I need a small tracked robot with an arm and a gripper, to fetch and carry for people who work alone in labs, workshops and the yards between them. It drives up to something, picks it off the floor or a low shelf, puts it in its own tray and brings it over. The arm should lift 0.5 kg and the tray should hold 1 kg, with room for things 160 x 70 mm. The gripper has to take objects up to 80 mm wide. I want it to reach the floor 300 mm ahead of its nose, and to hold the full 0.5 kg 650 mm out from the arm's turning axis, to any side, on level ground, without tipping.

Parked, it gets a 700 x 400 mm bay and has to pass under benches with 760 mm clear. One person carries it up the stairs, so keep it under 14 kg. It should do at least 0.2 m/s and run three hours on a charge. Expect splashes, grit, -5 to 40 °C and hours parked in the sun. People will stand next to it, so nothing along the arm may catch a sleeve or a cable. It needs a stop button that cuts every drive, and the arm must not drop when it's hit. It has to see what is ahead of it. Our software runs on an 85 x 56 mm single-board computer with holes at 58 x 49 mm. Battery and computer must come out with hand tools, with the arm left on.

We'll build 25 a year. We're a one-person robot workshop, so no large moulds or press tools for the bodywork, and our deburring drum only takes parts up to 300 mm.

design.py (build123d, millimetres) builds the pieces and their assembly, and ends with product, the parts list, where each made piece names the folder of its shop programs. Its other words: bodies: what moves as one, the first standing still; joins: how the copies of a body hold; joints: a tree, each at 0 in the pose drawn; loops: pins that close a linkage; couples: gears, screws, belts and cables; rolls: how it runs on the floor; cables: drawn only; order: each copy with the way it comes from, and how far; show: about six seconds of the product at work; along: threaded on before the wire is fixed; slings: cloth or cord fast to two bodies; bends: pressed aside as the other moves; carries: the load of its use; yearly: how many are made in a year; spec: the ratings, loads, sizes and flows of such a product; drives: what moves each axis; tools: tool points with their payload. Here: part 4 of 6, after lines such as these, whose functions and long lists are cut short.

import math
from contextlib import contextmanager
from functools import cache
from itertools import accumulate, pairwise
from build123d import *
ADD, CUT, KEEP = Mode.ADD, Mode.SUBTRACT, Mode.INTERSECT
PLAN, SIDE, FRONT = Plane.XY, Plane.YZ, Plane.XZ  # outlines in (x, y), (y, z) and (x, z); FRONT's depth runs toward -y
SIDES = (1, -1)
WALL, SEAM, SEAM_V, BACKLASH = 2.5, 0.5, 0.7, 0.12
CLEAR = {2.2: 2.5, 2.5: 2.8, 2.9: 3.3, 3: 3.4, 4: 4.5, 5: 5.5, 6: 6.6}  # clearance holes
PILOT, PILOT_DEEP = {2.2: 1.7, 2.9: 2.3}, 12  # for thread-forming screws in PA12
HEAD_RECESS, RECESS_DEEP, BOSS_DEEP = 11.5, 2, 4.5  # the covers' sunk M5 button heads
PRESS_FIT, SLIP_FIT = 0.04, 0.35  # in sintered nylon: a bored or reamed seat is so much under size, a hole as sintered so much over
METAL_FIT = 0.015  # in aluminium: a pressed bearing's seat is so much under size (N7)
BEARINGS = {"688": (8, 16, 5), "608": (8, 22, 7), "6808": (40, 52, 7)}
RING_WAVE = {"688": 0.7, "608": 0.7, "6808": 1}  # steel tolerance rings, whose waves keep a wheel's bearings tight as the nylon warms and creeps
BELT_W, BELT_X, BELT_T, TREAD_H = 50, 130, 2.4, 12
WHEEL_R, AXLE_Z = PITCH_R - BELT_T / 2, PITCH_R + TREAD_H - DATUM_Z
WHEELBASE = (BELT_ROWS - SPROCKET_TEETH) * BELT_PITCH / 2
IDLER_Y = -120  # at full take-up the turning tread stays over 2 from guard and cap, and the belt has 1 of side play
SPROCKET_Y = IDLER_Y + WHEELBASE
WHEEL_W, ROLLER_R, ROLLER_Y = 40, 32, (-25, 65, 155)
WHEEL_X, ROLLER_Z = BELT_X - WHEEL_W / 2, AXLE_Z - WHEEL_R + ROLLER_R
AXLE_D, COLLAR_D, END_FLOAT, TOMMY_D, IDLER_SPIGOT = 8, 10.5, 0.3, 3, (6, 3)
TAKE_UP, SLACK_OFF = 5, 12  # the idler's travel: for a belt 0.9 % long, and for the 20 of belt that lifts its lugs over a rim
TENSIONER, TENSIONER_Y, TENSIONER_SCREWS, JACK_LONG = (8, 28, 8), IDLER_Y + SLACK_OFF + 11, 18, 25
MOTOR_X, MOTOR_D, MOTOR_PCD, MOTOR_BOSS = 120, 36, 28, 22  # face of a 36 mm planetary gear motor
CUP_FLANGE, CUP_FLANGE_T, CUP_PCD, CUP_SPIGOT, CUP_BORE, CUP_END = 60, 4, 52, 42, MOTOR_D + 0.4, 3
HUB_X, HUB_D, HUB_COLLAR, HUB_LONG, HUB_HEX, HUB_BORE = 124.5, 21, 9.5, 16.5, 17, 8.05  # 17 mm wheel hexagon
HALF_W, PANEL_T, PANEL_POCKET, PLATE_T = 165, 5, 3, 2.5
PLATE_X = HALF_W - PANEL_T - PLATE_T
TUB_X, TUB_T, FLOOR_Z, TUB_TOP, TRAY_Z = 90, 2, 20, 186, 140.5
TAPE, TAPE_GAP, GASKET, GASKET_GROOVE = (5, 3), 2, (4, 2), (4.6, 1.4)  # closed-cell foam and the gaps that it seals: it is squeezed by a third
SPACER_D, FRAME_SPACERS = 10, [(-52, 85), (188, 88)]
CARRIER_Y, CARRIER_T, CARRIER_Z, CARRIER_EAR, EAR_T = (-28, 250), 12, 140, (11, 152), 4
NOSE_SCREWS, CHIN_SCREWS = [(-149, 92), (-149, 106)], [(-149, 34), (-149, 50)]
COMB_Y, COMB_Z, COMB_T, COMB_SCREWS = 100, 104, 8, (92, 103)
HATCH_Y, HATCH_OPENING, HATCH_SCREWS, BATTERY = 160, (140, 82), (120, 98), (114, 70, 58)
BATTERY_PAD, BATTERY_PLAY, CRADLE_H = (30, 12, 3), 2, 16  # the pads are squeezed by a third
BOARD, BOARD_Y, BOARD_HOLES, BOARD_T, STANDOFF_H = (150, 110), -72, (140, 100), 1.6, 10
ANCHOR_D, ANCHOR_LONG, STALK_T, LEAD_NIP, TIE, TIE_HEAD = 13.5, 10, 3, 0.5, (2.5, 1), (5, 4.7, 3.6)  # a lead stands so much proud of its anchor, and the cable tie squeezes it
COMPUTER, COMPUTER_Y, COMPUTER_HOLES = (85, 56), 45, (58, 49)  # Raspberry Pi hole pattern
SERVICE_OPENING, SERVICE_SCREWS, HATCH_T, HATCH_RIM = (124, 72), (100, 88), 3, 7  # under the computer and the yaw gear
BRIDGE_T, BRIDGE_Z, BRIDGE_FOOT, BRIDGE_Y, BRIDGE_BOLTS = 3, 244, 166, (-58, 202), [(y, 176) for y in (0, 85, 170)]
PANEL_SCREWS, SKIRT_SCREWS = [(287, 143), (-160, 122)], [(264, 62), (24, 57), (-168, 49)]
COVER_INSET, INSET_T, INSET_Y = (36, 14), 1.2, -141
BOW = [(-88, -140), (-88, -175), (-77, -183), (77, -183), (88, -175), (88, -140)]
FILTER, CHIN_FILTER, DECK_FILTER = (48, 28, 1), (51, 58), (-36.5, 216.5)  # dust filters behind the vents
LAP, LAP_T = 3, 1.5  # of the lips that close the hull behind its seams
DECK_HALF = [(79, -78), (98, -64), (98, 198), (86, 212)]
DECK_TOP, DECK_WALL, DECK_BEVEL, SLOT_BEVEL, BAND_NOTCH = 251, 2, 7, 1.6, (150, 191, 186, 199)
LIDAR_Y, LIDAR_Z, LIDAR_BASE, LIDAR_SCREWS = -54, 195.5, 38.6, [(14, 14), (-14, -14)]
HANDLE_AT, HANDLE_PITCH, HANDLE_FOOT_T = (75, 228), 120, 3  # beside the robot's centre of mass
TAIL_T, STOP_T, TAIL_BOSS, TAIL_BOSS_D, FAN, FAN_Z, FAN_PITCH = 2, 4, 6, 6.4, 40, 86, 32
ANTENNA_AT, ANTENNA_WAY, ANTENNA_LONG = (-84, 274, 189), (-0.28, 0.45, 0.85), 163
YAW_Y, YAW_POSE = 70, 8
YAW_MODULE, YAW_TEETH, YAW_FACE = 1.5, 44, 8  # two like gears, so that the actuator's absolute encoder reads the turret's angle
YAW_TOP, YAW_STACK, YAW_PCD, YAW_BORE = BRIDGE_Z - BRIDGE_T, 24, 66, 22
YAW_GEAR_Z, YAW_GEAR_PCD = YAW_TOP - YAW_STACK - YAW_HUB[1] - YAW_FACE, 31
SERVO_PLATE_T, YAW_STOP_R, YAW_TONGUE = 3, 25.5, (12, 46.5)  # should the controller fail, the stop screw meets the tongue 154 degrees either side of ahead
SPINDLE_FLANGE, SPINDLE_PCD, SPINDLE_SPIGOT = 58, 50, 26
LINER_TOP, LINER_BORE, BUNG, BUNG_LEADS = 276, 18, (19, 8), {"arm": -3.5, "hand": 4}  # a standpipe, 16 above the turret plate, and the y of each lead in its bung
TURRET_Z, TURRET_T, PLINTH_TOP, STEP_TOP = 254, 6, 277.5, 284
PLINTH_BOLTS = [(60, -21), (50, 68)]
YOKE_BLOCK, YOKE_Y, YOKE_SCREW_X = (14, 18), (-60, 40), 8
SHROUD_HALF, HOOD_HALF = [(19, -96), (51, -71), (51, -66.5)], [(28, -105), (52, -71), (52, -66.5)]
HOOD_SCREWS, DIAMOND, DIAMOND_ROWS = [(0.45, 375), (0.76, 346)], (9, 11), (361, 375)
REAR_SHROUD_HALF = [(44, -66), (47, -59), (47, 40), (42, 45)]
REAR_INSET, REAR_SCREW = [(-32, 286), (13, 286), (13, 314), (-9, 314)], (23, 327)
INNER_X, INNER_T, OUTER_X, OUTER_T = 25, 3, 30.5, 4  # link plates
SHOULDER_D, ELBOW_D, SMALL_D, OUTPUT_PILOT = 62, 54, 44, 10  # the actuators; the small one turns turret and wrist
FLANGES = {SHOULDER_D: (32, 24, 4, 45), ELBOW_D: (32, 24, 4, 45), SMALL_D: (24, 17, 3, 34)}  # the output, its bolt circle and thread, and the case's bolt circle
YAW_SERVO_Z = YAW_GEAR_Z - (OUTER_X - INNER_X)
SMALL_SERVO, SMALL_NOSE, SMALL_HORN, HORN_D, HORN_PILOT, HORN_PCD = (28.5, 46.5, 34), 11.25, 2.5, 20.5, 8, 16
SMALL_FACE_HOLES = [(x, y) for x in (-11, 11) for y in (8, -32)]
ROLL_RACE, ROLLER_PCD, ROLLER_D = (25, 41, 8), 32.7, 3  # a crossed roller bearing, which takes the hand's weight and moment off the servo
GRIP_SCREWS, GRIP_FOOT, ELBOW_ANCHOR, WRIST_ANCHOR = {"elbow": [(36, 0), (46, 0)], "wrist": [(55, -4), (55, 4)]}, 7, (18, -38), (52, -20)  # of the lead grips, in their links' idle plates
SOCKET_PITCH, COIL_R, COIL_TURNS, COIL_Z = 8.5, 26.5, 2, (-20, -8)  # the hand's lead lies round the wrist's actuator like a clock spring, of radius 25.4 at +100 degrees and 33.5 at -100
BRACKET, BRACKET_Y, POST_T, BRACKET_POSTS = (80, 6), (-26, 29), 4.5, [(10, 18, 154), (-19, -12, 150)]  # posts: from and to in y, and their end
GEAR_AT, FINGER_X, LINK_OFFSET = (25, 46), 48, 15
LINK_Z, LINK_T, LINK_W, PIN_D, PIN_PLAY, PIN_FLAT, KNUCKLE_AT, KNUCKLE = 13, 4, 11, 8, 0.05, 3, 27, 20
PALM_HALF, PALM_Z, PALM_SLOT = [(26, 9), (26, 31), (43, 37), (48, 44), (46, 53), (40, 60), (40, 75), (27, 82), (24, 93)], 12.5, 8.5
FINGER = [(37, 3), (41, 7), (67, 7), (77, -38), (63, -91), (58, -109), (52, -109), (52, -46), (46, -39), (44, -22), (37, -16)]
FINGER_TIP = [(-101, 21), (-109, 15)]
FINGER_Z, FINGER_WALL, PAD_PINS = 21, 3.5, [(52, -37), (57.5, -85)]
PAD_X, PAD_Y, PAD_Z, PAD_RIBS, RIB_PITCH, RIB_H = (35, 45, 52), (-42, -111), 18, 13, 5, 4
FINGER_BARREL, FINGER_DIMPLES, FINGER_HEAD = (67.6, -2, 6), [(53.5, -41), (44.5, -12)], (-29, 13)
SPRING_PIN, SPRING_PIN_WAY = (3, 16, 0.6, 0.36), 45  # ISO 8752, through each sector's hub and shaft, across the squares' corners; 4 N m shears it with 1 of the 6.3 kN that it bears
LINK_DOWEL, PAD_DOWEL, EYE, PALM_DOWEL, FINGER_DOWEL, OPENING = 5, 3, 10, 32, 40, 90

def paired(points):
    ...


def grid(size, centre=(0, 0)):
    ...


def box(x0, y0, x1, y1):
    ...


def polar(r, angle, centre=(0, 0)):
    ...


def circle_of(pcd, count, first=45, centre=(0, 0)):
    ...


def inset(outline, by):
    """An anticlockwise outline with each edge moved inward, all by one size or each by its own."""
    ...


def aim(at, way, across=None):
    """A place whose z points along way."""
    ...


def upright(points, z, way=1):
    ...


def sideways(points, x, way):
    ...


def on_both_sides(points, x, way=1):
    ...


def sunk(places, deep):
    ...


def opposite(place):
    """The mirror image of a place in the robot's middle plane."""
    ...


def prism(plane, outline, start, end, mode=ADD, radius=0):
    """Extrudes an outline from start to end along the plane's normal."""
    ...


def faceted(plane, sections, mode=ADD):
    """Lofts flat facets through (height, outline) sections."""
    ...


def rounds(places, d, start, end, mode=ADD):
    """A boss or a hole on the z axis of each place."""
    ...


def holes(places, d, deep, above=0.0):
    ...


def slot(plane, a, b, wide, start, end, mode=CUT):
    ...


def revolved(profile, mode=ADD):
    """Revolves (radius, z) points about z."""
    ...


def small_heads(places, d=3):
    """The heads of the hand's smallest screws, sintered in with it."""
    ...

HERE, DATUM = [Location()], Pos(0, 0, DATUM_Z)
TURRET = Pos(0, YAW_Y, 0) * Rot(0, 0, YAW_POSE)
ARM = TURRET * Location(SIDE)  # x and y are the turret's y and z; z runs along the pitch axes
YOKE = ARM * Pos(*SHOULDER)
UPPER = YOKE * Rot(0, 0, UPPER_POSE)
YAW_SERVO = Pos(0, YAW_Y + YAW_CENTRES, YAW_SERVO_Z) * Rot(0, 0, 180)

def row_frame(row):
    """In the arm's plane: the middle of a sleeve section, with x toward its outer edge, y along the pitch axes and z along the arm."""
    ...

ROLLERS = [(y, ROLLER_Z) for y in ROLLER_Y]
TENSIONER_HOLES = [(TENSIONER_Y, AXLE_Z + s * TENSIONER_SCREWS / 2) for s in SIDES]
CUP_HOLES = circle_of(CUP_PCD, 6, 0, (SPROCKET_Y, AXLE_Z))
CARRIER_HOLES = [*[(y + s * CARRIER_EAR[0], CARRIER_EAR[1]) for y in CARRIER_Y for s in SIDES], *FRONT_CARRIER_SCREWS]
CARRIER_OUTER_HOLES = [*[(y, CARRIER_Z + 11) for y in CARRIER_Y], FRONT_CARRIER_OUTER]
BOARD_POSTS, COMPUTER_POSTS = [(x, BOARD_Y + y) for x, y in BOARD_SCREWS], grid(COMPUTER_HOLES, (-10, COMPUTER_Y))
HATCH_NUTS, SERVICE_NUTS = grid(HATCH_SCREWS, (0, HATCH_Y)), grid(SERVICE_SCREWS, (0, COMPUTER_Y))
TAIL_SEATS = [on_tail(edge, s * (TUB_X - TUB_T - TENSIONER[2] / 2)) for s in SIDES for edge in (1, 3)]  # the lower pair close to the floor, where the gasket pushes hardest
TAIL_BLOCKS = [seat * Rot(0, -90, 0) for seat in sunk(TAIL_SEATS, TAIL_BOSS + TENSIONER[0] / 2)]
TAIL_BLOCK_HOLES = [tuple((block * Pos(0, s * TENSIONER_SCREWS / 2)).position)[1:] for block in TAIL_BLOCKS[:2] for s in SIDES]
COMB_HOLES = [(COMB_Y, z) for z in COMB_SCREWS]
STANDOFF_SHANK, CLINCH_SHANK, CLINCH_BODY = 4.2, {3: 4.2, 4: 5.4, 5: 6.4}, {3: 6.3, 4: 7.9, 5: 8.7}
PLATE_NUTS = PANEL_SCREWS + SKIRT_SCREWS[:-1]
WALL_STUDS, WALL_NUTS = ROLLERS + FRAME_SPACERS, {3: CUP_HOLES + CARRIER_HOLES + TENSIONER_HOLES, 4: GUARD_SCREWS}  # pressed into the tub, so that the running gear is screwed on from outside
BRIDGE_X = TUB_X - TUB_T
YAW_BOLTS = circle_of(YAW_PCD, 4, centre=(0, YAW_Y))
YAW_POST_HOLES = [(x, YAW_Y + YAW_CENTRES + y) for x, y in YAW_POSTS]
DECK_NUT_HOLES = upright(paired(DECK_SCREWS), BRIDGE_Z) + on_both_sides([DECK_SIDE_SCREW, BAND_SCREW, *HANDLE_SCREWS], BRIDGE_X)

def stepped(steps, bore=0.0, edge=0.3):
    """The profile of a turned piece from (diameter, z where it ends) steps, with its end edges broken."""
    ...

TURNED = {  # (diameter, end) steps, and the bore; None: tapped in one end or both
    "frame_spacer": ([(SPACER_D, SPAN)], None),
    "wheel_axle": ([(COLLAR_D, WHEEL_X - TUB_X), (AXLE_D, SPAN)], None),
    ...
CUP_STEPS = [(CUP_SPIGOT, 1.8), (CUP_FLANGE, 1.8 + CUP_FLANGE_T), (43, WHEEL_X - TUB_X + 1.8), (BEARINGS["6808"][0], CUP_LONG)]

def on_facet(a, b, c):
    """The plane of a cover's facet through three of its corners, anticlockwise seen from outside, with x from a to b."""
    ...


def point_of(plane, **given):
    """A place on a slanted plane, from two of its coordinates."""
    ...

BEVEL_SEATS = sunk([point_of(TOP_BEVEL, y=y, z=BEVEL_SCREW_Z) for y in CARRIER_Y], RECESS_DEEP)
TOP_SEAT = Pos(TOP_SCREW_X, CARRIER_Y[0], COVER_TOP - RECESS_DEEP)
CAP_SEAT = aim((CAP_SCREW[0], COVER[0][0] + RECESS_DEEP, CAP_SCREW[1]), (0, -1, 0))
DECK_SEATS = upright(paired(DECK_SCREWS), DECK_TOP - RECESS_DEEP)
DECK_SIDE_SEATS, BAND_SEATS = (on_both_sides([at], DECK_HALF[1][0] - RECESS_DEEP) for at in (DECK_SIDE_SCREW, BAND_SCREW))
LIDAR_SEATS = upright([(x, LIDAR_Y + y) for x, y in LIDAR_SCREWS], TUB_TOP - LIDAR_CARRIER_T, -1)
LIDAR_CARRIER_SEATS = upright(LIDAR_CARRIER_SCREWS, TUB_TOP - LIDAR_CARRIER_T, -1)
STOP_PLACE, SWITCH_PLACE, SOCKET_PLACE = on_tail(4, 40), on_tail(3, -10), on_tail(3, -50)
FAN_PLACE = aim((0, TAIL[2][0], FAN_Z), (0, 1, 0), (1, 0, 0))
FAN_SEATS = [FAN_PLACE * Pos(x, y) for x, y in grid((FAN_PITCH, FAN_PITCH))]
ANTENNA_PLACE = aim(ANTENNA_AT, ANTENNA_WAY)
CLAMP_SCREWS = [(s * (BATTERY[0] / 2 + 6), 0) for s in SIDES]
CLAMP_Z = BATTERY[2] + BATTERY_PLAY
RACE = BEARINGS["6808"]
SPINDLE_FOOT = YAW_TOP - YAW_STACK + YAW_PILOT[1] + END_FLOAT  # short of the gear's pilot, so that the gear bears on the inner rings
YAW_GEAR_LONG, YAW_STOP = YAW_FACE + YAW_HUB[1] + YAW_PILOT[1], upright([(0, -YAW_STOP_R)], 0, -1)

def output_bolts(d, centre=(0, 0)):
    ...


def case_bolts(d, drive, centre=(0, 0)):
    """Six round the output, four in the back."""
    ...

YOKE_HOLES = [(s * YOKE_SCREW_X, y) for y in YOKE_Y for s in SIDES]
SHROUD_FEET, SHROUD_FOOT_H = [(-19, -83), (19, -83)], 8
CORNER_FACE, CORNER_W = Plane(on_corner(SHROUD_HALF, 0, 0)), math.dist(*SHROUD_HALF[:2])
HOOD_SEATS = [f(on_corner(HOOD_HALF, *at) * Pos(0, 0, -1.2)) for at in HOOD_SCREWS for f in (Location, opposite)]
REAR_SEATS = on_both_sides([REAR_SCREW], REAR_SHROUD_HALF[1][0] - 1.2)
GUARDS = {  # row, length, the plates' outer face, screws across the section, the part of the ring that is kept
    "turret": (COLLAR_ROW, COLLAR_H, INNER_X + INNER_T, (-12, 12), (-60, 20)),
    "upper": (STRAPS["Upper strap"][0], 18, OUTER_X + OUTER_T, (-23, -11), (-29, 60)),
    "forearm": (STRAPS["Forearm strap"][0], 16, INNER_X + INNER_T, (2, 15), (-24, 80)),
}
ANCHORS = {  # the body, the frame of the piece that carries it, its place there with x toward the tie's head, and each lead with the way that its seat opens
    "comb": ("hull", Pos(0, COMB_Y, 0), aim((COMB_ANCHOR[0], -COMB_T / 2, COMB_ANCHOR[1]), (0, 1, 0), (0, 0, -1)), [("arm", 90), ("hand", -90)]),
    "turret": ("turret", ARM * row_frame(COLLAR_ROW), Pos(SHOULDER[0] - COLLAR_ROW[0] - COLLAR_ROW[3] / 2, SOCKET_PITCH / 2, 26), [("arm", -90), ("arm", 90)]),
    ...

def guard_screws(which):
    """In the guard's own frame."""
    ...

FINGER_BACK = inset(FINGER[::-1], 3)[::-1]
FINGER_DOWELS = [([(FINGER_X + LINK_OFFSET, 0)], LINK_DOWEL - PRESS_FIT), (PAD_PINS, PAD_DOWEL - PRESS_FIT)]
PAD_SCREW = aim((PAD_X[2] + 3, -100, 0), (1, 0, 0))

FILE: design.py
def make_finger():
    """A channel that opens toward its pad; the same piece, turned over, serves both sides."""
    inside, outline = FINGER_Z - FINGER_WALL, FINGER[::-1]
    with BuildPart() as finger:
        faceted(PLAN, [(-FINGER_Z, inset(outline, 1)), (1 - FINGER_Z, outline), (FINGER_Z - 1, outline), (FINGER_Z, inset(outline, 1))])
        prism(SIDE, [(10, -FINGER_Z), (10, FINGER_Z), *FINGER_TIP, *[(y, -z) for y, z in reversed(FINGER_TIP)]], 30, 80, KEEP)
        prism(PLAN, [(30, 10), (FINGER_BACK[2][0] - 1.2, 10), FINGER_BACK[3], FINGER_BACK[4], (30, FINGER_BACK[4][1])], -inside, inside, CUT)
        rounds([Pos(FINGER_X + LINK_OFFSET, 0)], EYE + 0.5, -inside, inside)  # bosses that hold the pin right up to the outer link's eye
        rounds([Pos(*FINGER_BARREL[:2])], FINGER_BARREL[2], 1 - inside, inside - 1)  # hinge barrel across the back
        prism(PLAN, box(55, -7, 80, 10), -PALM_SLOT, PALM_SLOT, CUT)
        prism(SIDE, box(-31, -9, -14, 9), 60, 80, CUT, radius=1.5)
        prism(PLAN, [FINGER[2], (FINGER[2][0] - 1, FINGER[2][1]), (FINGER[3][0] - 1, FINGER[3][1]), FINGER[3]], -9, 9, CUT)  # sunk field round the window
        rounds(sideways([(-52, 0), (-78, 0)], 55, 1), 12, 0, 25, CUT)
        for s in SIDES:
            prism(PLAN, box(45, -92.6, 70, -91), s * (FINGER_Z - 2), s * FINGER_Z, CUT)  # seam above the tip
            for a, b in pairwise(FINGER[2:5]):  # seam of the side plate
                slot(PLAN, a, b, 1.2, s * inside - 0.4, s * inside + 0.4)
            slot(PLAN, (59, -5), (41, -16), 0.9, *sorted((s * (FINGER_Z - 0.6), s * FINGER_Z)))
            holes(upright([(FINGER_X, 0)], s * FINGER_Z, s), 10.5, 1.5)
            holes(upright(FINGER_DIMPLES, s * FINGER_Z, s), 1.5, 0.6)
        back = on_facet((*FINGER[3], 0), (*FINGER[2], 0), (*FINGER[2], 1))
        small_heads([point_of(back, y=FINGER_HEAD[0], z=s * FINGER_HEAD[1]) for s in SIDES])
        for corner in FINGER[3:5]:  # seams across the back, at its creases
            rounds([Pos(*corner)], 2 * SEAM_V, -inside, inside, CUT)
        for points, d in [([(FINGER_X, 0)], PIN_D), *FINGER_DOWELS]:
            rounds(upright(points, 0), d, -FINGER_Z, FINGER_Z, CUT)
        holes([PAD_SCREW], 9, 0, 12)
        holes([PAD_SCREW], CLEAR[2.2], 4)
    return finger.part


def pad_plan(half):
    """Pad and carrier seen from between the fingers, with the tip's corners cut."""
    top, tip = PAD_Y
    return [(top, half), (tip + 4, half), (tip, half - 4), (tip, 4 - half), (tip + 4, -half), (top, -half)]


def make_pad_carrier():
    (_, face, back), (top, _), lug = PAD_X, PAD_Y, FINGER_Z - FINGER_WALL - 0.3
    with BuildPart() as carrier:
        prism(SIDE, pad_plan(lug), face, back)
        prism(PLAN, [(face, top), (face, -34), (55.5, -33), (56, -44), (back, -50)], -lug, lug)
        prism(PLAN, [(back, -76), (back, -89), (59.5, -89), (60.6, -83)], -lug, lug)
        rounds(upright(PAD_PINS, 0), PAD_DOWEL + SLIP_FIT, -lug, lug, CUT)
        holes([PAD_SCREW], PILOT[2.2], PAD_SCREW.position.X - face)
    return carrier.part


def make_finger_pad():
    (face, back, _), (top, tip) = PAD_X, PAD_Y
    with BuildPart() as pad:
        with BuildSketch():
            Polygon((back, top), (face + 2, top), (face, top - 2), (face, tip + 2), (face + 2, tip), (back, tip), align=None)
            for k in range(1, PAD_RIBS):
                y = top - k * RIB_PITCH
                Polygon((face, y + 1.3), (face, y - 1.3), (back - 2.5, y - 0.7), (back - 2.5, y + 0.7), align=None, mode=CUT)
        extrude(amount=PAD_Z, both=True)
        prism(PLAN, box(face + RIB_H, tip + 3, back, top - 1), 2.5 - PAD_Z, PAD_Z - 2.5)  # the ribs run on round both sides of this core
        prism(SIDE, pad_plan(PAD_Z), face, back, KEEP)
    return pad.part


# ================================================================ bought parts
BUTTON = {2.5: (4.7, 1.4, 1.5), 3: (5.7, 1.65, 2), 4: (7.6, 2.2, 2.5), 5: (9.5, 2.75, 3)}  # ISO 7380: head, height, key
CAP = {2.5: (4.5, 2.5, 2), 3: (5.5, 3, 2.5), 4: (7, 4, 3), 6: (10, 6, 5)}  # ISO 4762
PAN = {2.2: (4.2, 1.83, 1.3), 2.9: (5.5, 2.4, 1.8)}


def hexagon(flats):
    return circle_of(flats / math.cos(math.pi / 6), 6, 0)


@cache
def make_screw(kind, d, long):
    head, high, key = {"button": BUTTON, "cap": CAP, "tapping": PAN, "set": {d: (d, 0, d / 2)}}[kind][d]
    tip = [(0, -long), (0.1 * d, -long), (d / 2, 0.8 * d - long)] if kind == "tapping" else [(0, -long), (0.39 * d, -long), (d / 2, 0.11 * d - long)]
    with BuildPart() as screw:
        with BuildSketch(FRONT):
            with BuildLine():
                if kind == "set":
                    Polyline(*tip, (d / 2, 0), (0, 0), close=True)
                elif kind == "cap":
                    Polyline(*tip, (d / 2, 0), (head / 2, 0), (head / 2, 0.9 * high), (0.45 * head, high), (0, high), close=True)
                else:
                    Polyline((0.24 * head, high), (0, high), *tip, (d / 2, 0), (head / 2, 0), (head / 2, 0.2 * high))
                    RadiusArc((head / 2, 0.2 * high), (0.24 * head, high), -0.55 * head)
            make_face()
        revolve(axis=Axis.Z)
        prism(PLAN, hexagon(key), high - 0.5 * d, high, CUT)
    return screw.part


@cache
def make_tube(outer, bore, start, end):  # inserts, standoffs, washers and pins; knurls are left out
    with BuildPart() as tube:
        revolved(box(bore / 2, start, outer / 2, end))
    return tube.part


@cache
def make_ring(size, inner):
    """The balls, which keep the rings together, are drawn as a rib of the outer ring in the inner one's race."""
    bore, outer, wide = BEARINGS[size]
    race, middle = bore + 0.32 * (outer - bore), wide / 2
    with BuildPart() as ring:
        if inner:
            revolved(box(bore / 2, 0, race / 2, wide))
            revolved(box(race / 2 - 0.5, middle - 0.45, race / 2, middle + 0.45), CUT)
        else:
            revolved(stepped([(outer, wide)], race + 0.5))
            revolved(box(race / 2 - 0.3, middle - 0.4, race / 2 + 0.3, middle + 0.4))
    return ring.part


@cache
def make_nut(flats, d, high):
    with BuildPart() as nut:
        prism(PLAN, hexagon(flats), 0, high)
        rounds(HERE, d, 0, high, CUT)
    return nut.part


def make_lock_nut():
    with BuildPart() as nut:
        add(make_nut(5.5, 3, 2.4))
        revolved([(1.5, 2.4), (2.6, 2.4), (2.6, 3.4), (2.2, 4), (1.5, 4)])
    return nut.part


def make_clinch_nut(d):
    shank, body, high = CLINCH_SHANK[d] / 2, CLINCH_BODY[d] / 2, min(d / 2, 2)
    with BuildPart() as nut:
        revolved([(d / 2, -0.9), (shank, -0.9), (shank, 0), (body, 0), (body, high), (d / 2, high)])
    return nut.part


def make_pin(d, long, edge):
    with BuildPart() as pin:
        revolved(stepped([(d, long)], edge=edge))
    return pin.part


def make_knurled_pin(d, long):
    """Ground between centres, whose holes stay in its ends; the knurl is left out."""
    end = [(0, 0.5 * d), (0.12 * d, 0.45 * d), (0.24 * d, 0), (0.44 * d, 0), (d / 2, 0.06 * d)]
    with BuildPart() as pin:
        revolved(end + [(r, long - z) for r, z in reversed(end)])
    return pin.part


def make_spring_pin():
    d, long, wall, slit = SPRING_PIN
    with BuildPart() as pin:
        revolved([(d / 2 - wall, 0), (d / 2 - wall, -long), ((d - wall) / 2, -long), (d / 2, wall - long), (d / 2, -wall), ((d - wall) / 2, 0)])
        prism(PLAN, box(-slit / 2, -d, slit / 2, 0), -long, 0, CUT)
    return pin.part


def make_cable_tie():
    """Drawn tight round an anchor, with its tail cut off."""
    (wide, t), (long, across, high) = TIE, TIE_HEAD
    with BuildPart() as tie:
        rounds(HERE, ANCHOR_D + 2 * t, -wide / 2, wide / 2)
        prism(PLAN, box(ANCHOR_D / 2, -long / 2, ANCHOR_D / 2 + high, long / 2), -across / 2, across / 2, radius=0.8)
        rounds(HERE, ANCHOR_D, -across, across, CUT)
    return tie.part


def make_tolerance_ring(size):  # drawn as fitted and without its waves
    _, outer, wide = BEARINGS[size]
    return make_tube(outer + 2 * RING_WAVE[size], outer - METAL_FIT, 0, wide)


GEARBOX, MOTOR_CAN, MOTOR_ENCODER = 39.5, 57, 14
SOCKET_DEEP, STOP_TABS = 5, grid((8.8, 13.3))
MOTOR_SOCKET = aim((18.5, 0, -GEARBOX - MOTOR_CAN - MOTOR_ENCODER / 2), (1, 0, 0), (0, 1, 0))
SMALL_SOCKETS = [aim((x, -20, -SMALL_SERVO[2]), (0, 0, -1), (0, 1, 0)) for x in (-6, 6)]
BATTERY_SOCKET = aim((-30, -BATTERY[1] / 2, BATTERY[2] - 12), (0, -1, 0), (1, 0, 0))
LIDAR_SOCKET = aim((0, LIDAR_BASE / 2, 4), (0, 1, 0), (1, 0, 0))
SOCKET_WAY = {SHOULDER_D: -90, ELBOW_D: -5, SMALL_D: 200}


def actuator_sockets(d):
    way = SOCKET_WAY[d]
    return [aim((*polar(d / 2, way), z), (*polar(1, way), 0), (*polar(1, way + 90), 0)) for z in (0, -SOCKET_PITCH)]


def make_track_gearbox():
    with BuildPart() as gearbox:
        rounds(HERE, MOTOR_D, -GEARBOX, 0)
        rounds(HERE, MOTOR_BOSS, 0, 2.5)
        holes(upright(circle_of(MOTOR_PCD, 4), 0), 3, 7)
        holes(HERE, 8.2, 7, 3)
    return gearbox.part


def make_track_motor():
    end = -GEARBOX - MOTOR_CAN
    with BuildPart() as motor:
        rounds(HERE, MOTOR_D - 0.2, end, -GEARBOX)
        rounds(HERE, 32.2, end - MOTOR_ENCODER, end)
        prism(Plane(MOTOR_SOCKET), box(-8.5, -3.5, 8.5, 3.5), -9, 0)
        keyed_socket(Plane(MOTOR_SOCKET), 15, 5.5, SOCKET_DEEP)
    return motor.part


def make_track_shaft():
    with BuildPart() as shaft:
        rounds(HERE, 8, -7, 20)
        prism(PLAN, box(3, -4, 4, 4), 5, 20, CUT)
    return shaft.part


def keyed_socket(plane, wide, high, deep):
    prism(plane, [(-wide / 2, -high / 2), (wide / 2, -high / 2), (wide / 2, high / 2 - 1), (wide / 2 - 1, high / 2), (-wide / 2, high / 2)], -deep, 1, CUT)


@cache
def make_actuator_case(d):
    """Brushless motor, brake, planetary gear, output bearing, encoders and driver in one can."""
    output = FLANGES[d][0] / 2 + 0.2
    with BuildPart() as case:
        revolved([(0, -INNER_X), (d / 2 - 1, -INNER_X), (d / 2, 1 - INNER_X), *[(d / 2 - dr, z + dz) for z in (-14, 6) for dr, dz in ((0, 0), (0.6, 0), (0.6, 1), (0, 1))],
                  (d / 2, INNER_X - 1), (d / 2 - 1, INNER_X), (output, INNER_X), (output, INNER_X - 6), (0, INNER_X - 6)])
        holes(upright(case_bolts(d, True), INNER_X) + upright(case_bolts(d, False), -INNER_X, -1), 3, 7)
        holes(upright([(0, 0)], -INNER_X, -1), 5, 12)
        for socket in actuator_sockets(d):
            keyed_socket(Plane(socket), 14, 7, SOCKET_DEEP)
    return case.part


def make_actuator_output(d):
    flange, _, thread, _ = FLANGES[d]
    with BuildPart() as output:
        rounds(HERE, flange, INNER_X - 6, OUTER_X)
        rounds(HERE, OUTPUT_PILOT - 0.05, OUTER_X, OUTER_X + 2)
        holes(upright(output_bolts(d), OUTER_X), thread, 8)
    return output.part


def make_roller_ring(inner):
    """Of the crossed roller bearing; the rollers are drawn as one ridge on the inner ring."""
    (bore, outer, wide), pitch, h = ROLL_RACE, ROLLER_PCD / 2, ROLLER_D * 0.707
    face, back, edge = (pitch - 0.25, bore / 2, 0.4) if inner else (pitch + 0.25, outer / 2, -0.4)
    vee = pitch if inner else face
    with BuildPart() as ring:
        revolved([(back, 0.4), (back + edge, 0), (face, 0), *[(face, wide / 2 - h)] * inner, (vee, wide / 2 - h), (vee + h, wide / 2), (vee, wide / 2 + h), *[(face, wide / 2 + h)] * inner,
                  (face, wide), (back + edge, wide), (back, wide - 0.4)])
    return ring.part


def make_small_servo_case():
    wide, long, high = SMALL_SERVO
    with BuildPart() as case:
        prism(PLAN, box(-wide / 2, SMALL_NOSE - long, wide / 2, SMALL_NOSE), -high, 0, radius=2)
        holes(HERE, 20.9, 3)
        holes(upright(SMALL_FACE_HOLES, 0), 2.5, 5)
        for socket in SMALL_SOCKETS:
            keyed_socket(Plane(socket), 10, 4.5, SOCKET_DEEP)
    return case.part


def make_small_servo_horn():
    with BuildPart() as horn:
        rounds(HERE, HORN_D, -3, SMALL_HORN)
        rounds(HERE, HORN_PILOT - 0.1, SMALL_HORN, SMALL_HORN + 2)  # pilot
        holes(upright(circle_of(HORN_PCD, 4), SMALL_HORN), 2.5, 5)
    return horn.part


def make_battery():
    wide, long, high = BATTERY
    with BuildPart() as pack:
        prism(PLAN, box(-wide / 2, -long / 2, wide / 2, long / 2), 0, high, radius=5)
        keyed_socket(Plane(BATTERY_SOCKET), 16, 8, SOCKET_DEEP)
    return pack.part


def make_computer():
    wide, long = COMPUTER
    with BuildPart() as computer:
        prism(PLAN, box(-wide / 2, -long / 2, wide / 2, long / 2), 0, BOARD_T, radius=3)
        for outline, high in ((box(23, -26, 44, -12), 16), (box(26, -8, 44, 6), 16), (box(26, 10, 44, 24), 14), (box(-35, 22, 15, 27), 8.5), (box(-25, -10, -5, 10), 9), (box(-34, -28, -25, -21), 3.2)):
            prism(PLAN, outline, BOARD_T, BOARD_T + high)  # network and USB sockets, pin header, heat sink, supply socket
        holes(upright(grid(COMPUTER_HOLES, (-10, 0)), BOARD_T), 2.7, BOARD_T, 10)
    return computer.part


def make_lidar_base():
    with BuildPart() as base:
        prism(PLAN, box(-LIDAR_BASE / 2, -LIDAR_BASE / 2, LIDAR_BASE / 2, LIDAR_BASE / 2), 0, 8, radius=4)
        revolved([(0, 8), (LIDAR_BASE / 2, 8), (LIDAR_BASE / 2, 11), (18, 13), (0, 13)])
        holes(upright(LIDAR_SCREWS, 0, -1), 2.5, 7.5)
        keyed_socket(Plane(LIDAR_SOCKET), 8, 3.5, SOCKET_DEEP)
    return base.part


def make_lidar_head():
    with BuildPart() as head:
        revolved([(0, 13), (17.6, 13), (17.6, 28), (18, 28), (18, 32), (16.5, 33.5), (0, 33.5)])
    return head.part


def make_antenna():
    with BuildPart() as antenna:
        with BuildSketch(FRONT):
            with BuildLine():
                Polyline((0, ANTENNA_LONG), (0, -13), (3.175, -13), (3.175, 0), (12, 0), (12, 11), (11, 12), (8, 12), (8, 14), (9, 15), (8.6, 44), (7.8, 44.5), (7.8, 46), (8.2, 46.5), (7.5, 70),
                         *[(r, ANTENNA_LONG - cap) for r, cap in ((7.5, 11), (7, 10.5), (7.5, 10), (7.5, 4))])
                RadiusArc((7.5, ANTENNA_LONG - 4), (3.5, ANTENNA_LONG), -4)
                Line((3.5, ANTENNA_LONG), (0, ANTENNA_LONG))
            make_face()
        revolve(axis=Axis.Z)
    return antenna.part


def make_stop_body():
    with BuildPart() as body:
        revolved([(0, -9.5), (8, -9.5), (8, 0), (10, 0), (10, 4), (9, 5), (6.7, 5), (6.7, 0), (0, 0)])
    return body.part


def make_stop_head():
    with BuildPart() as head:
        rounds(HERE, 30, 13, 27)
        fillet(head.edges().group_by(Axis.Z)[-1], 7)
        rounds(HERE, 13.2, 4.2, 13)
    return head.part


def make_stop_contacts():
    with BuildPart() as contacts:
        prism(PLAN, box(-10, -10, 10, 10), -15.5, -9.5, radius=2)
        prism(PLAN, box(-8.7, -8.9, 8.7, 8.9), -28, -15.5)
        for x, y in STOP_TABS:
            prism(PLAN, box(x - 1.4, y - 0.25, x + 1.4, y + 0.25), -34, -28)
    return contacts.part


def make_main_switch():
    with BuildPart() as switch:
        revolved([(0, -17), (11.35, -17), (11.35, -6), (11.9, -2.4), (11.35, -2), (11.35, 0), (13, 0), (13, 1.2), (12, 2.2), (0, 2.2)])
        prism(SIDE, [(-8, 2), (8, 2), (8, 5.5), (0, 2.8), (-8, 2.6)], -5, 5)
        for y in (-3.5, 3.5):
            prism(PLAN, box(-3.15, y - 0.4, 3.15, y + 0.4), -25, -17)
    return switch.part


def make_charging_socket():
    with BuildPart() as socket:
        revolved([(0, -14), (6, -14), (6, 0), (6.9, 0), (6.9, 2), (3.15, 2), (3.15, -8), (1.2, -8), (1.2, 1), (0, 1)])
        for y in (-4, 0, 4):
            prism(PLAN, box(-1.1, y - 0.2, 1.1, y + 0.2), -18.5, -14)
    return socket.part


def make_fan():
    with BuildPart() as fan:
        prism(PLAN, box(-FAN / 2, -FAN / 2, FAN / 2, FAN / 2), -10, 0, radius=3)
        holes(HERE, 37.4, 10)
        rounds(HERE, 21, -10, 0)
        for k in range(3):  # struts
            slot(PLAN, polar(9, 120 * k), polar(18.6, 120 * k), 2, -2, 0, ADD)
        for k in range(7):  # blades
            prism(Plane(aim((0, 0, -6), (*polar(1, k * 360 / 7), 0), (0, 0, 1))), [(-3, -4.4), (-2.4, -4.9), (3, 4.4), (2.4, 4.9)], 9, 17.4)
        holes(upright(grid((FAN_PITCH, FAN_PITCH)), 0), 3.5, 10)
    return fan.part


def make_carrying_handle():
    """Drawn folded; it turns up to level, where it stops and leaves 38 for the hand."""
    half, pivot, bar, out = HANDLE_PITCH / 2, 10, -28, 5.5
    with BuildPart() as handle:
        for s in SIDES:
            prism(PLAN, box(s * half - 9, -8, s * half + 9, 15), 0, HANDLE_FOOT_T, radius=3)
            rounds([aim((s * (half - 7), pivot, out), (s, 0, 0))], 8, 0, 26)
            rounds([aim((s * (half + 14), pivot, out), (0, -1, 0))], 7, 0, pivot - bar)
        rounds([aim((-half - 19, bar, out), (1, 0, 0))], 10, 0, 2 * half + 38)
        holes(upright([(s * half, 0) for s in SIDES], HANDLE_FOOT_T), CLEAR[5], HANDLE_FOOT_T)
    return handle.part


def make_tool_plug():
    """M8 round connector: panel socket and angled plug, mated."""
    with BuildPart() as plug:
        revolved([(0, -12), (3.3, -12), (3.3, -BRACKET[1]), (4, -BRACKET[1]), (4, 0), (6.5, 0), (6.5, 3), (5.5, 3), (5.5, 15), (4, 16), (4, 17.5), (0, 17.5)])
        prism(PLAN, circle_of(11, 8, 22.5), 17.5, 27)
    return plug.part


# ================================================================ where each copy goes, in the order of assembly
PLACES, BODIES, JOINS, SCREWS = {}, {"hull": []}, [], {}
ORDER = [[]]
UP, DOWN, FORWARD, BACKWARD = (0, 0, 1), (0, 0, -1), (0, -1, 0), (0, 1, 0)
SIDE_NAME = {1: "left", -1: "right"}


def way_of(place, way=UP):
    return [round(v, 5) for v in (place * Pos(*way)).position - place.position]


def local(place, *point):
    return [round(v, 3) for v in (place * Pos(*point)).position]


def at(place, *point):
    return local(DATUM * place, *point)


def copy_at(piece, place, body="hull"):
    PLACES.setdefault(piece, []).append(DATUM * place)
    name = f"{piece}-{len(PLACES[piece])}"
    BODIES.setdefault(body, []).append(name)
    return name


def step(copies, way, travel=80):
    """way: where the copies come from, or a list of straight moves from their place outward."""
    bent = way and not isinstance(way[0], (int, float))
    ORDER[-1].append({"put": copies, **({"path": way} if bent else {"from": list(way), "travel": travel} if way else {})})
    return copies


def put(piece, place, way=None, body="hull", travel=80):
    return step([copy_at(piece, place, body)], way, travel)[0]


def put_all(piece, places, body="hull", travel=30, turned=1):
    """Copies that each come in along their own axis."""
    ways = {}
    for place in places:
        ways.setdefault(tuple(way_of(place, (0, 0, turned))), []).append(copy_at(piece, place, body))
    return [name for way, copies in ways.items() for name in step(copies, way, travel)]


def screws(kind, d, long, places, body="hull", bright=False, path=None):  # those that go into metal get medium thread locker, which is not listed as a join
    name = f"{'Bright ' + kind if bright else kind.capitalize()} screw {'' if kind == 'tapping' else 'M'}{d}x{long}"
    SCREWS[name] = (kind, d, long, bright)
    return step([copy_at(name, place, body) for place in places], path) if path else put_all(name, places, body, long + 10)


def pressed(piece, places, into, body="hull", turned=1):
    JOINS.extend([name, into, "press"] for name in put_all(piece, places, body, turned=turned))  # the brass inserts are melted in, not pressed cold


def bearing(size, place, way, outer_body, inner_body, seat=None):
    rings = step([copy_at(f"Bearing {size} outer ring", place, outer_body), copy_at(f"Bearing {size} inner ring", place, inner_body)], way, 40)
    if seat:
        JOINS.append([rings[0], seat, "press"])
    return rings


@contextmanager
def group(title, way, travel=120):
    """What is put on inside is built aside, and then goes on as one."""
    ORDER.append([])
    yield
    steps = ORDER.pop()
    ORDER[-1].append({"group": title, "steps": steps})
    step(["@" + title], way, travel)


def within(frame, places):
    return [frame * place for place in places]


def behind(places, t):
    """The same holes, seen from the far face of a wall."""
    return [place * Rot(180, 0, 0) for place in sunk(places, t)]


def handed(s, piece):
    return f"{SIDE_NAME[s].capitalize()} {piece}"


def tie(which, holder):
    body, frame, place, _ = ANCHORS[which]
    name = copy_at("Cable tie", frame * place * Pos(0, 0, 0.75 * ANCHOR_LONG), body)
    ORDER[-1].append({"put": [name], "in_place": "tied"})
    JOINS.append([name, holder, "tie"])


def on_side(s, place):
    return place if s > 0 else opposite(place)


def flat_on_side(s, x, t):
    """A flat piece drawn in y and z, whose inner face is x from the middle."""
    return Pos(x if s > 0 else -x - t, 0, 0) * Location(SIDE)

def hull():
    tub = put("Hull tub", Location())
    pressed("Standoff M3", upright(BOARD_POSTS, FLOOR_Z), tub, turned=-1)
    pressed("Clinch nut M4", upright(HATCH_NUTS + SERVICE_NUTS, FLOOR_Z + TUB_T), tub)
    for d, points in WALL_NUTS.items():
        pressed(f"Clinch nut M{d}", on_both_sides(points, BRIDGE_X, -1), tub)
    pressed("Stud M4x10", on_both_sides(WALL_STUDS, BRIDGE_X), tub, turned=-1)
    JOINS.extend([cap, tub, "glue"] for cap in put_all("Slot cap", on_both_sides([(IDLER_Y + (SLACK_OFF - TAKE_UP) / 2, AXLE_Z)], BRIDGE_X, -1)))
    with group("chin", FORWARD):
        chin = put("Chin", Location())
        JOINS.append([put("Vent filter", aim((CHIN_FILTER[0], BOW[2][1] + WALL + LAP_T, CHIN_FILTER[1]), BACKWARD, (1, 0, 0)), BACKWARD), chin, "glue"])
    nose = put("Nose", Location(), FORWARD)
    JOINS.extend([[chin, tub, "glue"], [nose, tub, "glue"], [nose, chin, "glue"]])  # their laps are bedded in polyurethane sealant
    screws("tapping", 2.9, 13, on_both_sides(CHIN_SCREWS + NOSE_SCREWS, TUB_X))
    comb = put("Cable comb", Pos(0, COMB_Y, 0), UP, travel=110)
    screws("tapping", 2.9, 13, on_both_sides(COMB_HOLES, TUB_X))
    tie("comb", comb)
    step([copy_at("Tensioner block", place) for place in TAIL_BLOCKS], BACKWARD, 30)
    screws("button", 3, 10, on_both_sides(TAIL_BLOCK_HOLES, TUB_X))
    with group("tail", BACKWARD):
        tail = put("Tail cover", Location())
        JOINS.append([put("Tail gasket", Location(), FORWARD, travel=110), tail, "glue"])
        step([copy_at(f"Stop button {part}", STOP_PLACE) for part in ("body", "head")], way_of(STOP_PLACE))
        put("Stop button nut", STOP_PLACE * Pos(0, 0, -STOP_T - 4), way_of(STOP_PLACE, DOWN), travel=20)
        put("Stop button contacts", STOP_PLACE, way_of(STOP_PLACE, DOWN), travel=20)
        JOINS.append([put("Main switch", SWITCH_PLACE, way_of(SWITCH_PLACE)), tail, "snap"])
        put("Charging socket", SOCKET_PLACE, way_of(SOCKET_PLACE))
        put("Charging socket nut", SOCKET_PLACE * Pos(0, 0, -TAIL_T - 4.3), way_of(SOCKET_PLACE, DOWN), travel=30)
        put("Antenna", ANTENNA_PLACE, way_of(ANTENNA_PLACE))
        put("Antenna nut", ANTENNA_PLACE * Pos(0, 0, -7), way_of(ANTENNA_PLACE, DOWN), travel=30)
        put("Fan", FAN_PLACE * Pos(0, 0, -TAIL_T), FORWARD)
        screws("button", 3, 16, FAN_SEATS)
        put_all("Lock nut M3", behind(FAN_SEATS, TAIL_T + 10))
    screws("button", 4, 12, TAIL_SEATS)


WHEELS = {}  # body: centre and copy


def track(s):
    side, out, inward = SIDE_NAME[s], (s, 0, 0), (-s, 0, 0)
    axle = lambda x, y, z: sideways([(y, z)], s * x, s)[0]
    drive, sprocket, motor = f"{side} track", axle(WHEEL_X, SPROCKET_Y, AXLE_Z), axle(MOTOR_X, SPROCKET_Y, AXLE_Z) * Rot(0, 0, 90 * s)
    with group(f"{side} drive", out, 180):
        put("Motor cup", axle(TUB_X - CUP_STEPS[0][1], SPROCKET_Y, AXLE_Z))
        step([copy_at("Track gearbox", motor), copy_at("Track motor", motor), copy_at("Track motor shaft", motor, drive)], inward)
        screws("cap", 3, 8, within(motor, upright(circle_of(MOTOR_PCD, 4), CUP_END)))
        put("Hexagon hub", motor * Pos(0, 0, HUB_X - MOTOR_X), out, drive)
        screws("set", 5, 6, within(motor, sideways([(0, HUB_X - MOTOR_X + HUB_COLLAR / 2)], 9, 1)), drive)
    screws("button", 3, 8, sideways(CUP_HOLES, s * (TUB_X + CUP_FLANGE_T), s))
    put_all("Frame spacer", sideways(FRAME_SPACERS, s * TUB_X, s))
    put_all("Wheel axle", sideways(ROLLERS, s * TUB_X, s))
    put("Idler axle", axle(TUB_X - IDLER_SPIGOT[1], IDLER_Y, AXLE_Z), out)

    def tensioner(piece, x, way, seat, long):
        put(piece, axle(x, TENSIONER_Y, AXLE_Z), (way, 0, 0), travel=12)
        screws("button", 3, long, sideways(TENSIONER_HOLES, s * seat, s))
        screws("set", 4, JACK_LONG, [aim((s * x, IDLER_Y + COLLAR_D / 2 + JACK_LONG, AXLE_Z), BACKWARD)])

    tensioner("Inner jack block", TUB_X + TENSIONER[2] / 2, s, TUB_X + TENSIONER[2], 12)
    for piece, body, size, centre in [("Sprocket", drive, "608", (SPROCKET_Y, AXLE_Z)), ("Idler", f"{side} idler", "608", (IDLER_Y, AXLE_Z)),
                                      *[("Road roller", f"{side} roller {k + 1}", "688", centre) for k, centre in enumerate(ROLLERS)]]:
        place = axle(WHEEL_X, *centre)
        with group(body + " wheel", out):
            wheel = put(piece, place * Rot(0, 0, 90 if piece == "Sprocket" else 0 if s > 0 else 46), body=body)
            for kind, seat, way in (("6808" if piece == "Sprocket" else size, place, inward), (size, place * Pos(0, 0, WHEEL_W - BEARINGS[size][2]), out)):
                ring = put(f"Tolerance ring {BEARINGS[kind][1]}", seat, way, body, 30)
                JOINS.append([ring, wheel, "press"])
                bearing(kind, seat, way, body, "hull", ring)
        WHEELS[body] = (at(place, 0, 0, WHEEL_W / 2), wheel)
    put_all("Axle sleeve", sideways([(IDLER_Y, AXLE_Z), *ROLLERS], s * (WHEEL_X + WHEEL_W), s))
    put("Sprocket stub", sideways([(SPROCKET_Y, AXLE_Z)], s * PLATE_X, -s)[0], out)
    belt, cord = (copy_at(piece, Pos(s * BELT_X, IDLER_Y + WHEELBASE / 2, AXLE_Z) * Rot(0, 90 - 90 * s, 0) * Location(SIDE)) for piece in ("Track belt", "Belt cord"))
    JOINS.append([belt, cord, "overmould"])
    ORDER[-1].extend({"put": [name], "in_place": "wound"} for name in (cord, belt))  # moulded in one endless piece, and slid over the rims with the idler drawn back
    for y in CARRIER_Y:
        with group(f"{side} carrier {y}", out):
            place = Pos(0, y, 0) * Rot(0, 0, 90 - 90 * s)
            carrier = put("Cover carrier", place)
            seats = [BEVEL_SEATS[0], TOP_SEAT][:2 if y < 0 else 1]
            pressed("Insert M5", [place * Pos(0, -CARRIER_Y[0]) * seat for seat in sunk(seats, BOSS_DEEP - RECESS_DEEP)], carrier)
    with group(f"{side} front carrier", out):
        pressed("Insert M5", [on_side(s, seat) for seat in sunk([CAP_SEAT], BOSS_DEEP - RECESS_DEEP)], put(handed(s, "front carrier"), Location()))
    screws("button", 3, 8, sideways(CARRIER_HOLES, s * (TUB_X + EAR_T), s))
    with group(f"{side} track plate", out):
        track_plate = put("Track plate", flat_on_side(s, PLATE_X, PLATE_T))
        pressed("Clinch nut M5", sideways(PLATE_NUTS, s * PLATE_X, -s), track_plate)
        pressed("Standoff M5", sideways(SKIRT_SCREWS[-1:], s * PLATE_X, s), track_plate, turned=-1)
        tensioner("Tensioner block", PLATE_X - TENSIONER[2] / 2, -s, PLATE_X + PLATE_T, 10)
    screws("button", 4, 10, sideways([(IDLER_Y, AXLE_Z), (SPROCKET_Y, AXLE_Z), *ROLLERS, *FRAME_SPACERS], s * (PLATE_X + PLATE_T), s))
    screws("tapping", 2.9, 13, sideways(CARRIER_OUTER_HOLES, s * (PLATE_X + PLATE_T), s))


def electrics():
    top = FLOOR_Z + STANDOFF_H
    put("Power board", Pos(0, BOARD_Y, top), UP, travel=50)
    screws("button", 3, 8, upright(BOARD_POSTS, top + BOARD_T))
    with group("computer", DOWN):
        lid = put("Service hatch", Pos(0, COMPUTER_Y, FLOOR_Z))
        JOINS.append([put("Service gasket", Pos(0, COMPUTER_Y, FLOOR_Z - GASKET_GROOVE[1]), UP), lid, "glue"])
        put("Computer", Pos(0, COMPUTER_Y, top), UP)
        screws("tapping", 2.2, 9.5, upright(COMPUTER_POSTS, top + BOARD_T))
    hatch = Pos(0, HATCH_Y, FLOOR_Z)
    with group("battery", DOWN):
        cradle = put("Battery hatch", hatch)
        JOINS.append([put("Battery gasket", hatch * Pos(0, 0, -GASKET_GROOVE[1]), UP), cradle, "glue"])
        for angle, size in zip(range(0, 360, 90), BATTERY[:2] * 2):
            wall = hatch * Rot(0, 0, angle) * sideways([(0, CRADLE_H / 2)], size / 2 + BATTERY_PLAY, -1)[0]
            JOINS.append([put("Battery pad", wall, UP), cradle, "glue"])
        put("Battery", hatch, UP)
        with group("battery clamp", UP):
            clamp = put("Battery clamp", hatch * Pos(0, 0, CLAMP_Z))
            JOINS.extend([put("Battery pad", hatch * Pos(s * (BATTERY[0] - BATTERY_PAD[0]) / 2, 0, CLAMP_Z - BATTERY_PAD[2]), DOWN), clamp, "glue"] for s in SIDES)
        screws("tapping", 2.9, 13, within(hatch, upright(CLAMP_SCREWS, CLAMP_Z + 3)))
    screws("button", 4, 8, upright(HATCH_NUTS + SERVICE_NUTS, FLOOR_Z - HATCH_T, -1))


def small_servo(place, way, case_body, horn_body, turn=0):
    return step([copy_at("Small servo case", place, case_body), copy_at("Small servo horn", place * Rot(0, 0, turn), horn_body)], way)


def mesh_turn(teeth, phase, toward, pinion_teeth):
    """How a pinion is turned to mesh with a gear that has a tooth at phase, when it lies toward that angle from the gear."""
    return toward + 180 + (toward - phase) * teeth / pinion_teeth + 180 / pinion_teeth


SERVOS, ACTUATORS = {}, {}


def deck():
    with group("band", UP):
        band = put("Deck band", Location())
        JOINS.append([put("Tray gasket", Location(), FORWARD), band, "glue"])
        with group("lidar", DOWN):
            put("Lidar carrier", Location())
            step([copy_at(f"Lidar {part}", Pos(0, LIDAR_Y, LIDAR_Z)) for part in ("base", "head")], UP)
            screws("cap", 2.5, 16, LIDAR_SEATS)
        screws("tapping", 2.9, 13, LIDAR_CARRIER_SEATS)
    foot, turn = TURRET * Pos(0, 0, YAW_TOP - YAW_STACK), mesh_turn(YAW_TEETH, YAW_POSE, 90, YAW_TEETH) - 180
    with group("bridge", UP):
        bridge = put("Arm bridge", Location())
        pressed("Clinch nut M5", behind(DECK_NUT_HOLES, BRIDGE_T), bridge)
        pressed("Clinch nut M4", behind(on_both_sides(BRIDGE_BOLTS, BRIDGE_X), BRIDGE_T), bridge)
        with group("yaw bearings", DOWN):
            put("Yaw housing", Pos(0, YAW_Y, YAW_TOP - YAW_STACK - 3))
            bearing("6808", foot, UP, "hull", "turret")
            step([copy_at("Outer race spacer", foot * Pos(0, 0, RACE[2])), copy_at("Inner race spacer", foot * Pos(0, 0, RACE[2]), "turret")], UP)
            bearing("6808", foot * Pos(0, 0, YAW_STACK - RACE[2]), UP, "hull", "turret")
        screws("button", 4, 8, upright(YAW_BOLTS, BRIDGE_Z))
        spindle = put("Yaw spindle", TURRET * Pos(0, 0, SPINDLE_FOOT), UP, "turret")
        put("Yaw gear", TURRET * Pos(0, 0, YAW_GEAR_Z), DOWN, "turret")
        screws("cap", 3, 25, within(TURRET, upright(circle_of(YAW_GEAR_PCD, 4), YAW_GEAR_Z, -1)), "turret")
        screws("cap", 6, 8, within(TURRET * Pos(0, 0, YAW_GEAR_Z), YAW_STOP), "turret")
        liner = put("Harness liner", TURRET * Pos(0, 0, SPINDLE_FOOT), UP, "turret")
        JOINS.append([liner, spindle, "glue"])
        pressed("Harness bung", [TURRET * Pos(0, 0, LINER_TOP - BUNG[1])], liner, "turret")
        put_all("Yaw post", upright(YAW_POST_HOLES, YAW_TOP, -1))
        screws("button", 4, 10, upright(YAW_POST_HOLES, BRIDGE_Z))
        with group("yaw servo", DOWN):
            put("Yaw servo plate", YAW_SERVO)
            case = YAW_SERVO * Pos(0, 0, -INNER_X)
            ACTUATORS["yaw"] = step([copy_at("Small actuator case", case), copy_at("Small actuator output", case * Rot(0, 0, turn), "yaw pinion")], DOWN)
            screws("button", 3, 8, within(YAW_SERVO, upright(case_bolts(SMALL_D, True), SERVO_PLATE_T)))
            flange = case * Pos(0, 0, OUTER_X) * Rot(0, 0, turn)
            put("Yaw pinion", flange, UP, "yaw pinion")
            screws("cap", 3, 14, within(flange, upright(output_bolts(SMALL_D), YAW_FACE)), "yaw pinion")
        screws("button", 4, 10, upright(YAW_POST_HOLES, YAW_SERVO_Z, -1))
    screws("button", 4, 8, on_both_sides(BRIDGE_BOLTS, TUB_X))
    screws("button", 5, 16, BAND_SEATS)
    with group("deck", UP):
        cover = put("Deck", Location())
        JOINS.extend([felt, cover, "glue"] for felt in put_all("Vent filter", on_both_sides([DECK_FILTER], DECK_HALF[1][0] - DECK_WALL, -1)))
    screws("button", 5, 10, DECK_SEATS)
    screws("button", 5, 16, DECK_SIDE_SEATS)


LEFT, RIGHT = way_of(ARM), way_of(ARM, DOWN)


def plates(link, piece, s, x, t, body):
    """The left or right plate of a link, whose inner face is x from the middle."""
    return put(piece, link * Pos(0, 0, x if s > 0 else -x - t), way_of(link, (0, 0, s)), body)


def actuators(plate, body, *joints):
    """Actuators between a link's two inner plates. A joint: its name, the actuator's name and size, the places that case and output turn with, and the output's body."""
    for joint, piece, d, place, driven, output_body in joints:
        ACTUATORS[joint] = step([copy_at(f"{piece} actuator case", place, body), copy_at(f"{piece} actuator output", driven, output_body)], LEFT)
        screws("button", 3, 8, within(place, upright(case_bolts(d, False), -INNER_X - INNER_T, -1)), body)
    plates(joints[0][3], plate, 1, INNER_X, INNER_T, body)
    screws("button", 3, 8, [seat for _, _, d, place, *_ in joints for seat in within(place, upright(case_bolts(d, True), INNER_X + INNER_T))], body)


def idle_plate(piece, link, body, pivots):
    """The right plate of a link, which runs on stubs in the actuators' backs. A pivot: how far along the link, and the stub's body."""
    pivots = [(link * upright([(x, 0)], -OUTER_X, -1)[0], owner) for x, owner in pivots]
    for place, owner in pivots:
        put("Pivot stub", place * Pos(0, 0, -TURNED["pivot_stub"][0][1][1]), RIGHT, owner)
    with group(piece.lower(), RIGHT):
        plate = put(piece, link * Pos(0, 0, -OUTER_X - OUTER_T), body=body)
        for place, owner in pivots:
            bearing("688", place, RIGHT, body, owner, plate)
    for place, owner in pivots:
        screws("button", 5, 20, [place * Pos(0, 0, BEARINGS["688"][2])], owner)


def guard(piece, which, way, body):
    frame = ARM * row_frame(GUARDS[which][0])
    name = put(piece, frame, way_of(frame, (way, 0, 0)), body)
    screws("button", 3, 8, within(frame, guard_screws(which)), body)
    tie(which, name)


def lead_grip(which, face, way):
    """On an idle plate whose outer face lies so far from the middle."""
    body, link, *_ = ANCHORS[which]
    name = put(f"{which.capitalize()} lead grip", link, way, body, 40)
    screws("tapping", 2.2, 9.5, within(link, upright(GRIP_SCREWS[which], -face, -1)), body)
    tie(which, name)


def pedestal():
    body, foot = "turret", TURRET_Z + TURRET_T
    with group("turret plate", UP):
        put("Turret plate", TURRET * Pos(0, 0, TURRET_Z), body=body)
        put_all("Yoke block", [TURRET * Pos(0, y, foot + YOKE_BLOCK[1] / 2) for y in YOKE_Y], body)
        screws("button", 4, 12, within(TURRET, upright(YOKE_HOLES, TURRET_Z, -1)), body)
    screws("button", 4, 12, within(TURRET, upright(circle_of(SPINDLE_PCD, 4), foot)), body)
    bolts = lambda s: screws("button", 4, 10, within(TURRET, sideways([(y, foot + YOKE_BLOCK[1] / 2) for y in YOKE_Y], s * (INNER_X + INNER_T), s)), body)
    plates(YOKE, "Idle cheek", -1, INNER_X, INNER_T, body)
    bolts(-1)
    actuators("Drive cheek", body, ("shoulder", "Shoulder", SHOULDER_D, YOKE, UPPER, "upper arm"))
    bolts(1)
    guard("Turret collar", "turret", -1, body)
    with group("shrouds", [(0, 0, 45), way_of(TURRET, (0, -12, 0)), (0, 0, 180)]):
        plinth = put("Plinth", TURRET, body=body)
        pressed("Insert M4x4", within(TURRET, on_both_sides([REAR_SCREW], REAR_SHROUD_HALF[1][0] - WALL)), plinth, body)
        with group("front shroud", UP):
            shroud = put("Front shroud", TURRET, body=body)
            pressed("Insert M4x4", within(TURRET, sunk(HOOD_SEATS, WALL - 1.2)), shroud, body)
            corner = Location(CORNER_FACE)
            for place in (corner * Pos(0, 0, -INSET_T), aim(opposite(corner).position, way_of(opposite(corner), DOWN), (-CORNER_FACE.x_dir.X, CORNER_FACE.x_dir.Y, 0))):
                JOINS.append([put("Shroud inset", TURRET * place, way_of(TURRET * place, (0, 0, 1 if place.position.X > 0 else -1)), body), shroud, "glue"])
            with group("hood", way_of(TURRET, FORWARD)):
                hood, behind = put("Shroud hood", TURRET, body=body), TURRET * aim((0, HOOD_HALF[0][1] + WALL, sum(DIAMOND_ROWS) / 2), BACKWARD, (1, 0, 0))
                JOINS.append([put("Vent filter", behind, way_of(behind), body), hood, "glue"])
            screws("button", 4, 6, within(TURRET, HOOD_SEATS), body)
        screws("tapping", 2.9, 9.5, within(TURRET, upright(SHROUD_FEET, PLINTH_TOP - WALL, -1)), body)
        shroud = put("Rear shroud", TURRET, UP, body)
        screws("button", 4, 6, within(TURRET, REAR_SEATS), body)
        for s in SIDES:
            JOINS.append([put("Rear inset", TURRET * flat_on_side(s, REAR_SHROUD_HALF[1][0] - INSET_T, INSET_T), way_of(TURRET, (s, 0, 0)), body), shroud, "glue"])
    put_all("Washer M6", within(TURRET, upright(paired(PLINTH_BOLTS), PLINTH_TOP)), body)
    screws("cap", 6, 25, within(TURRET, upright(paired(PLINTH_BOLTS), PLINTH_TOP + 1.6)), body, bright=True)
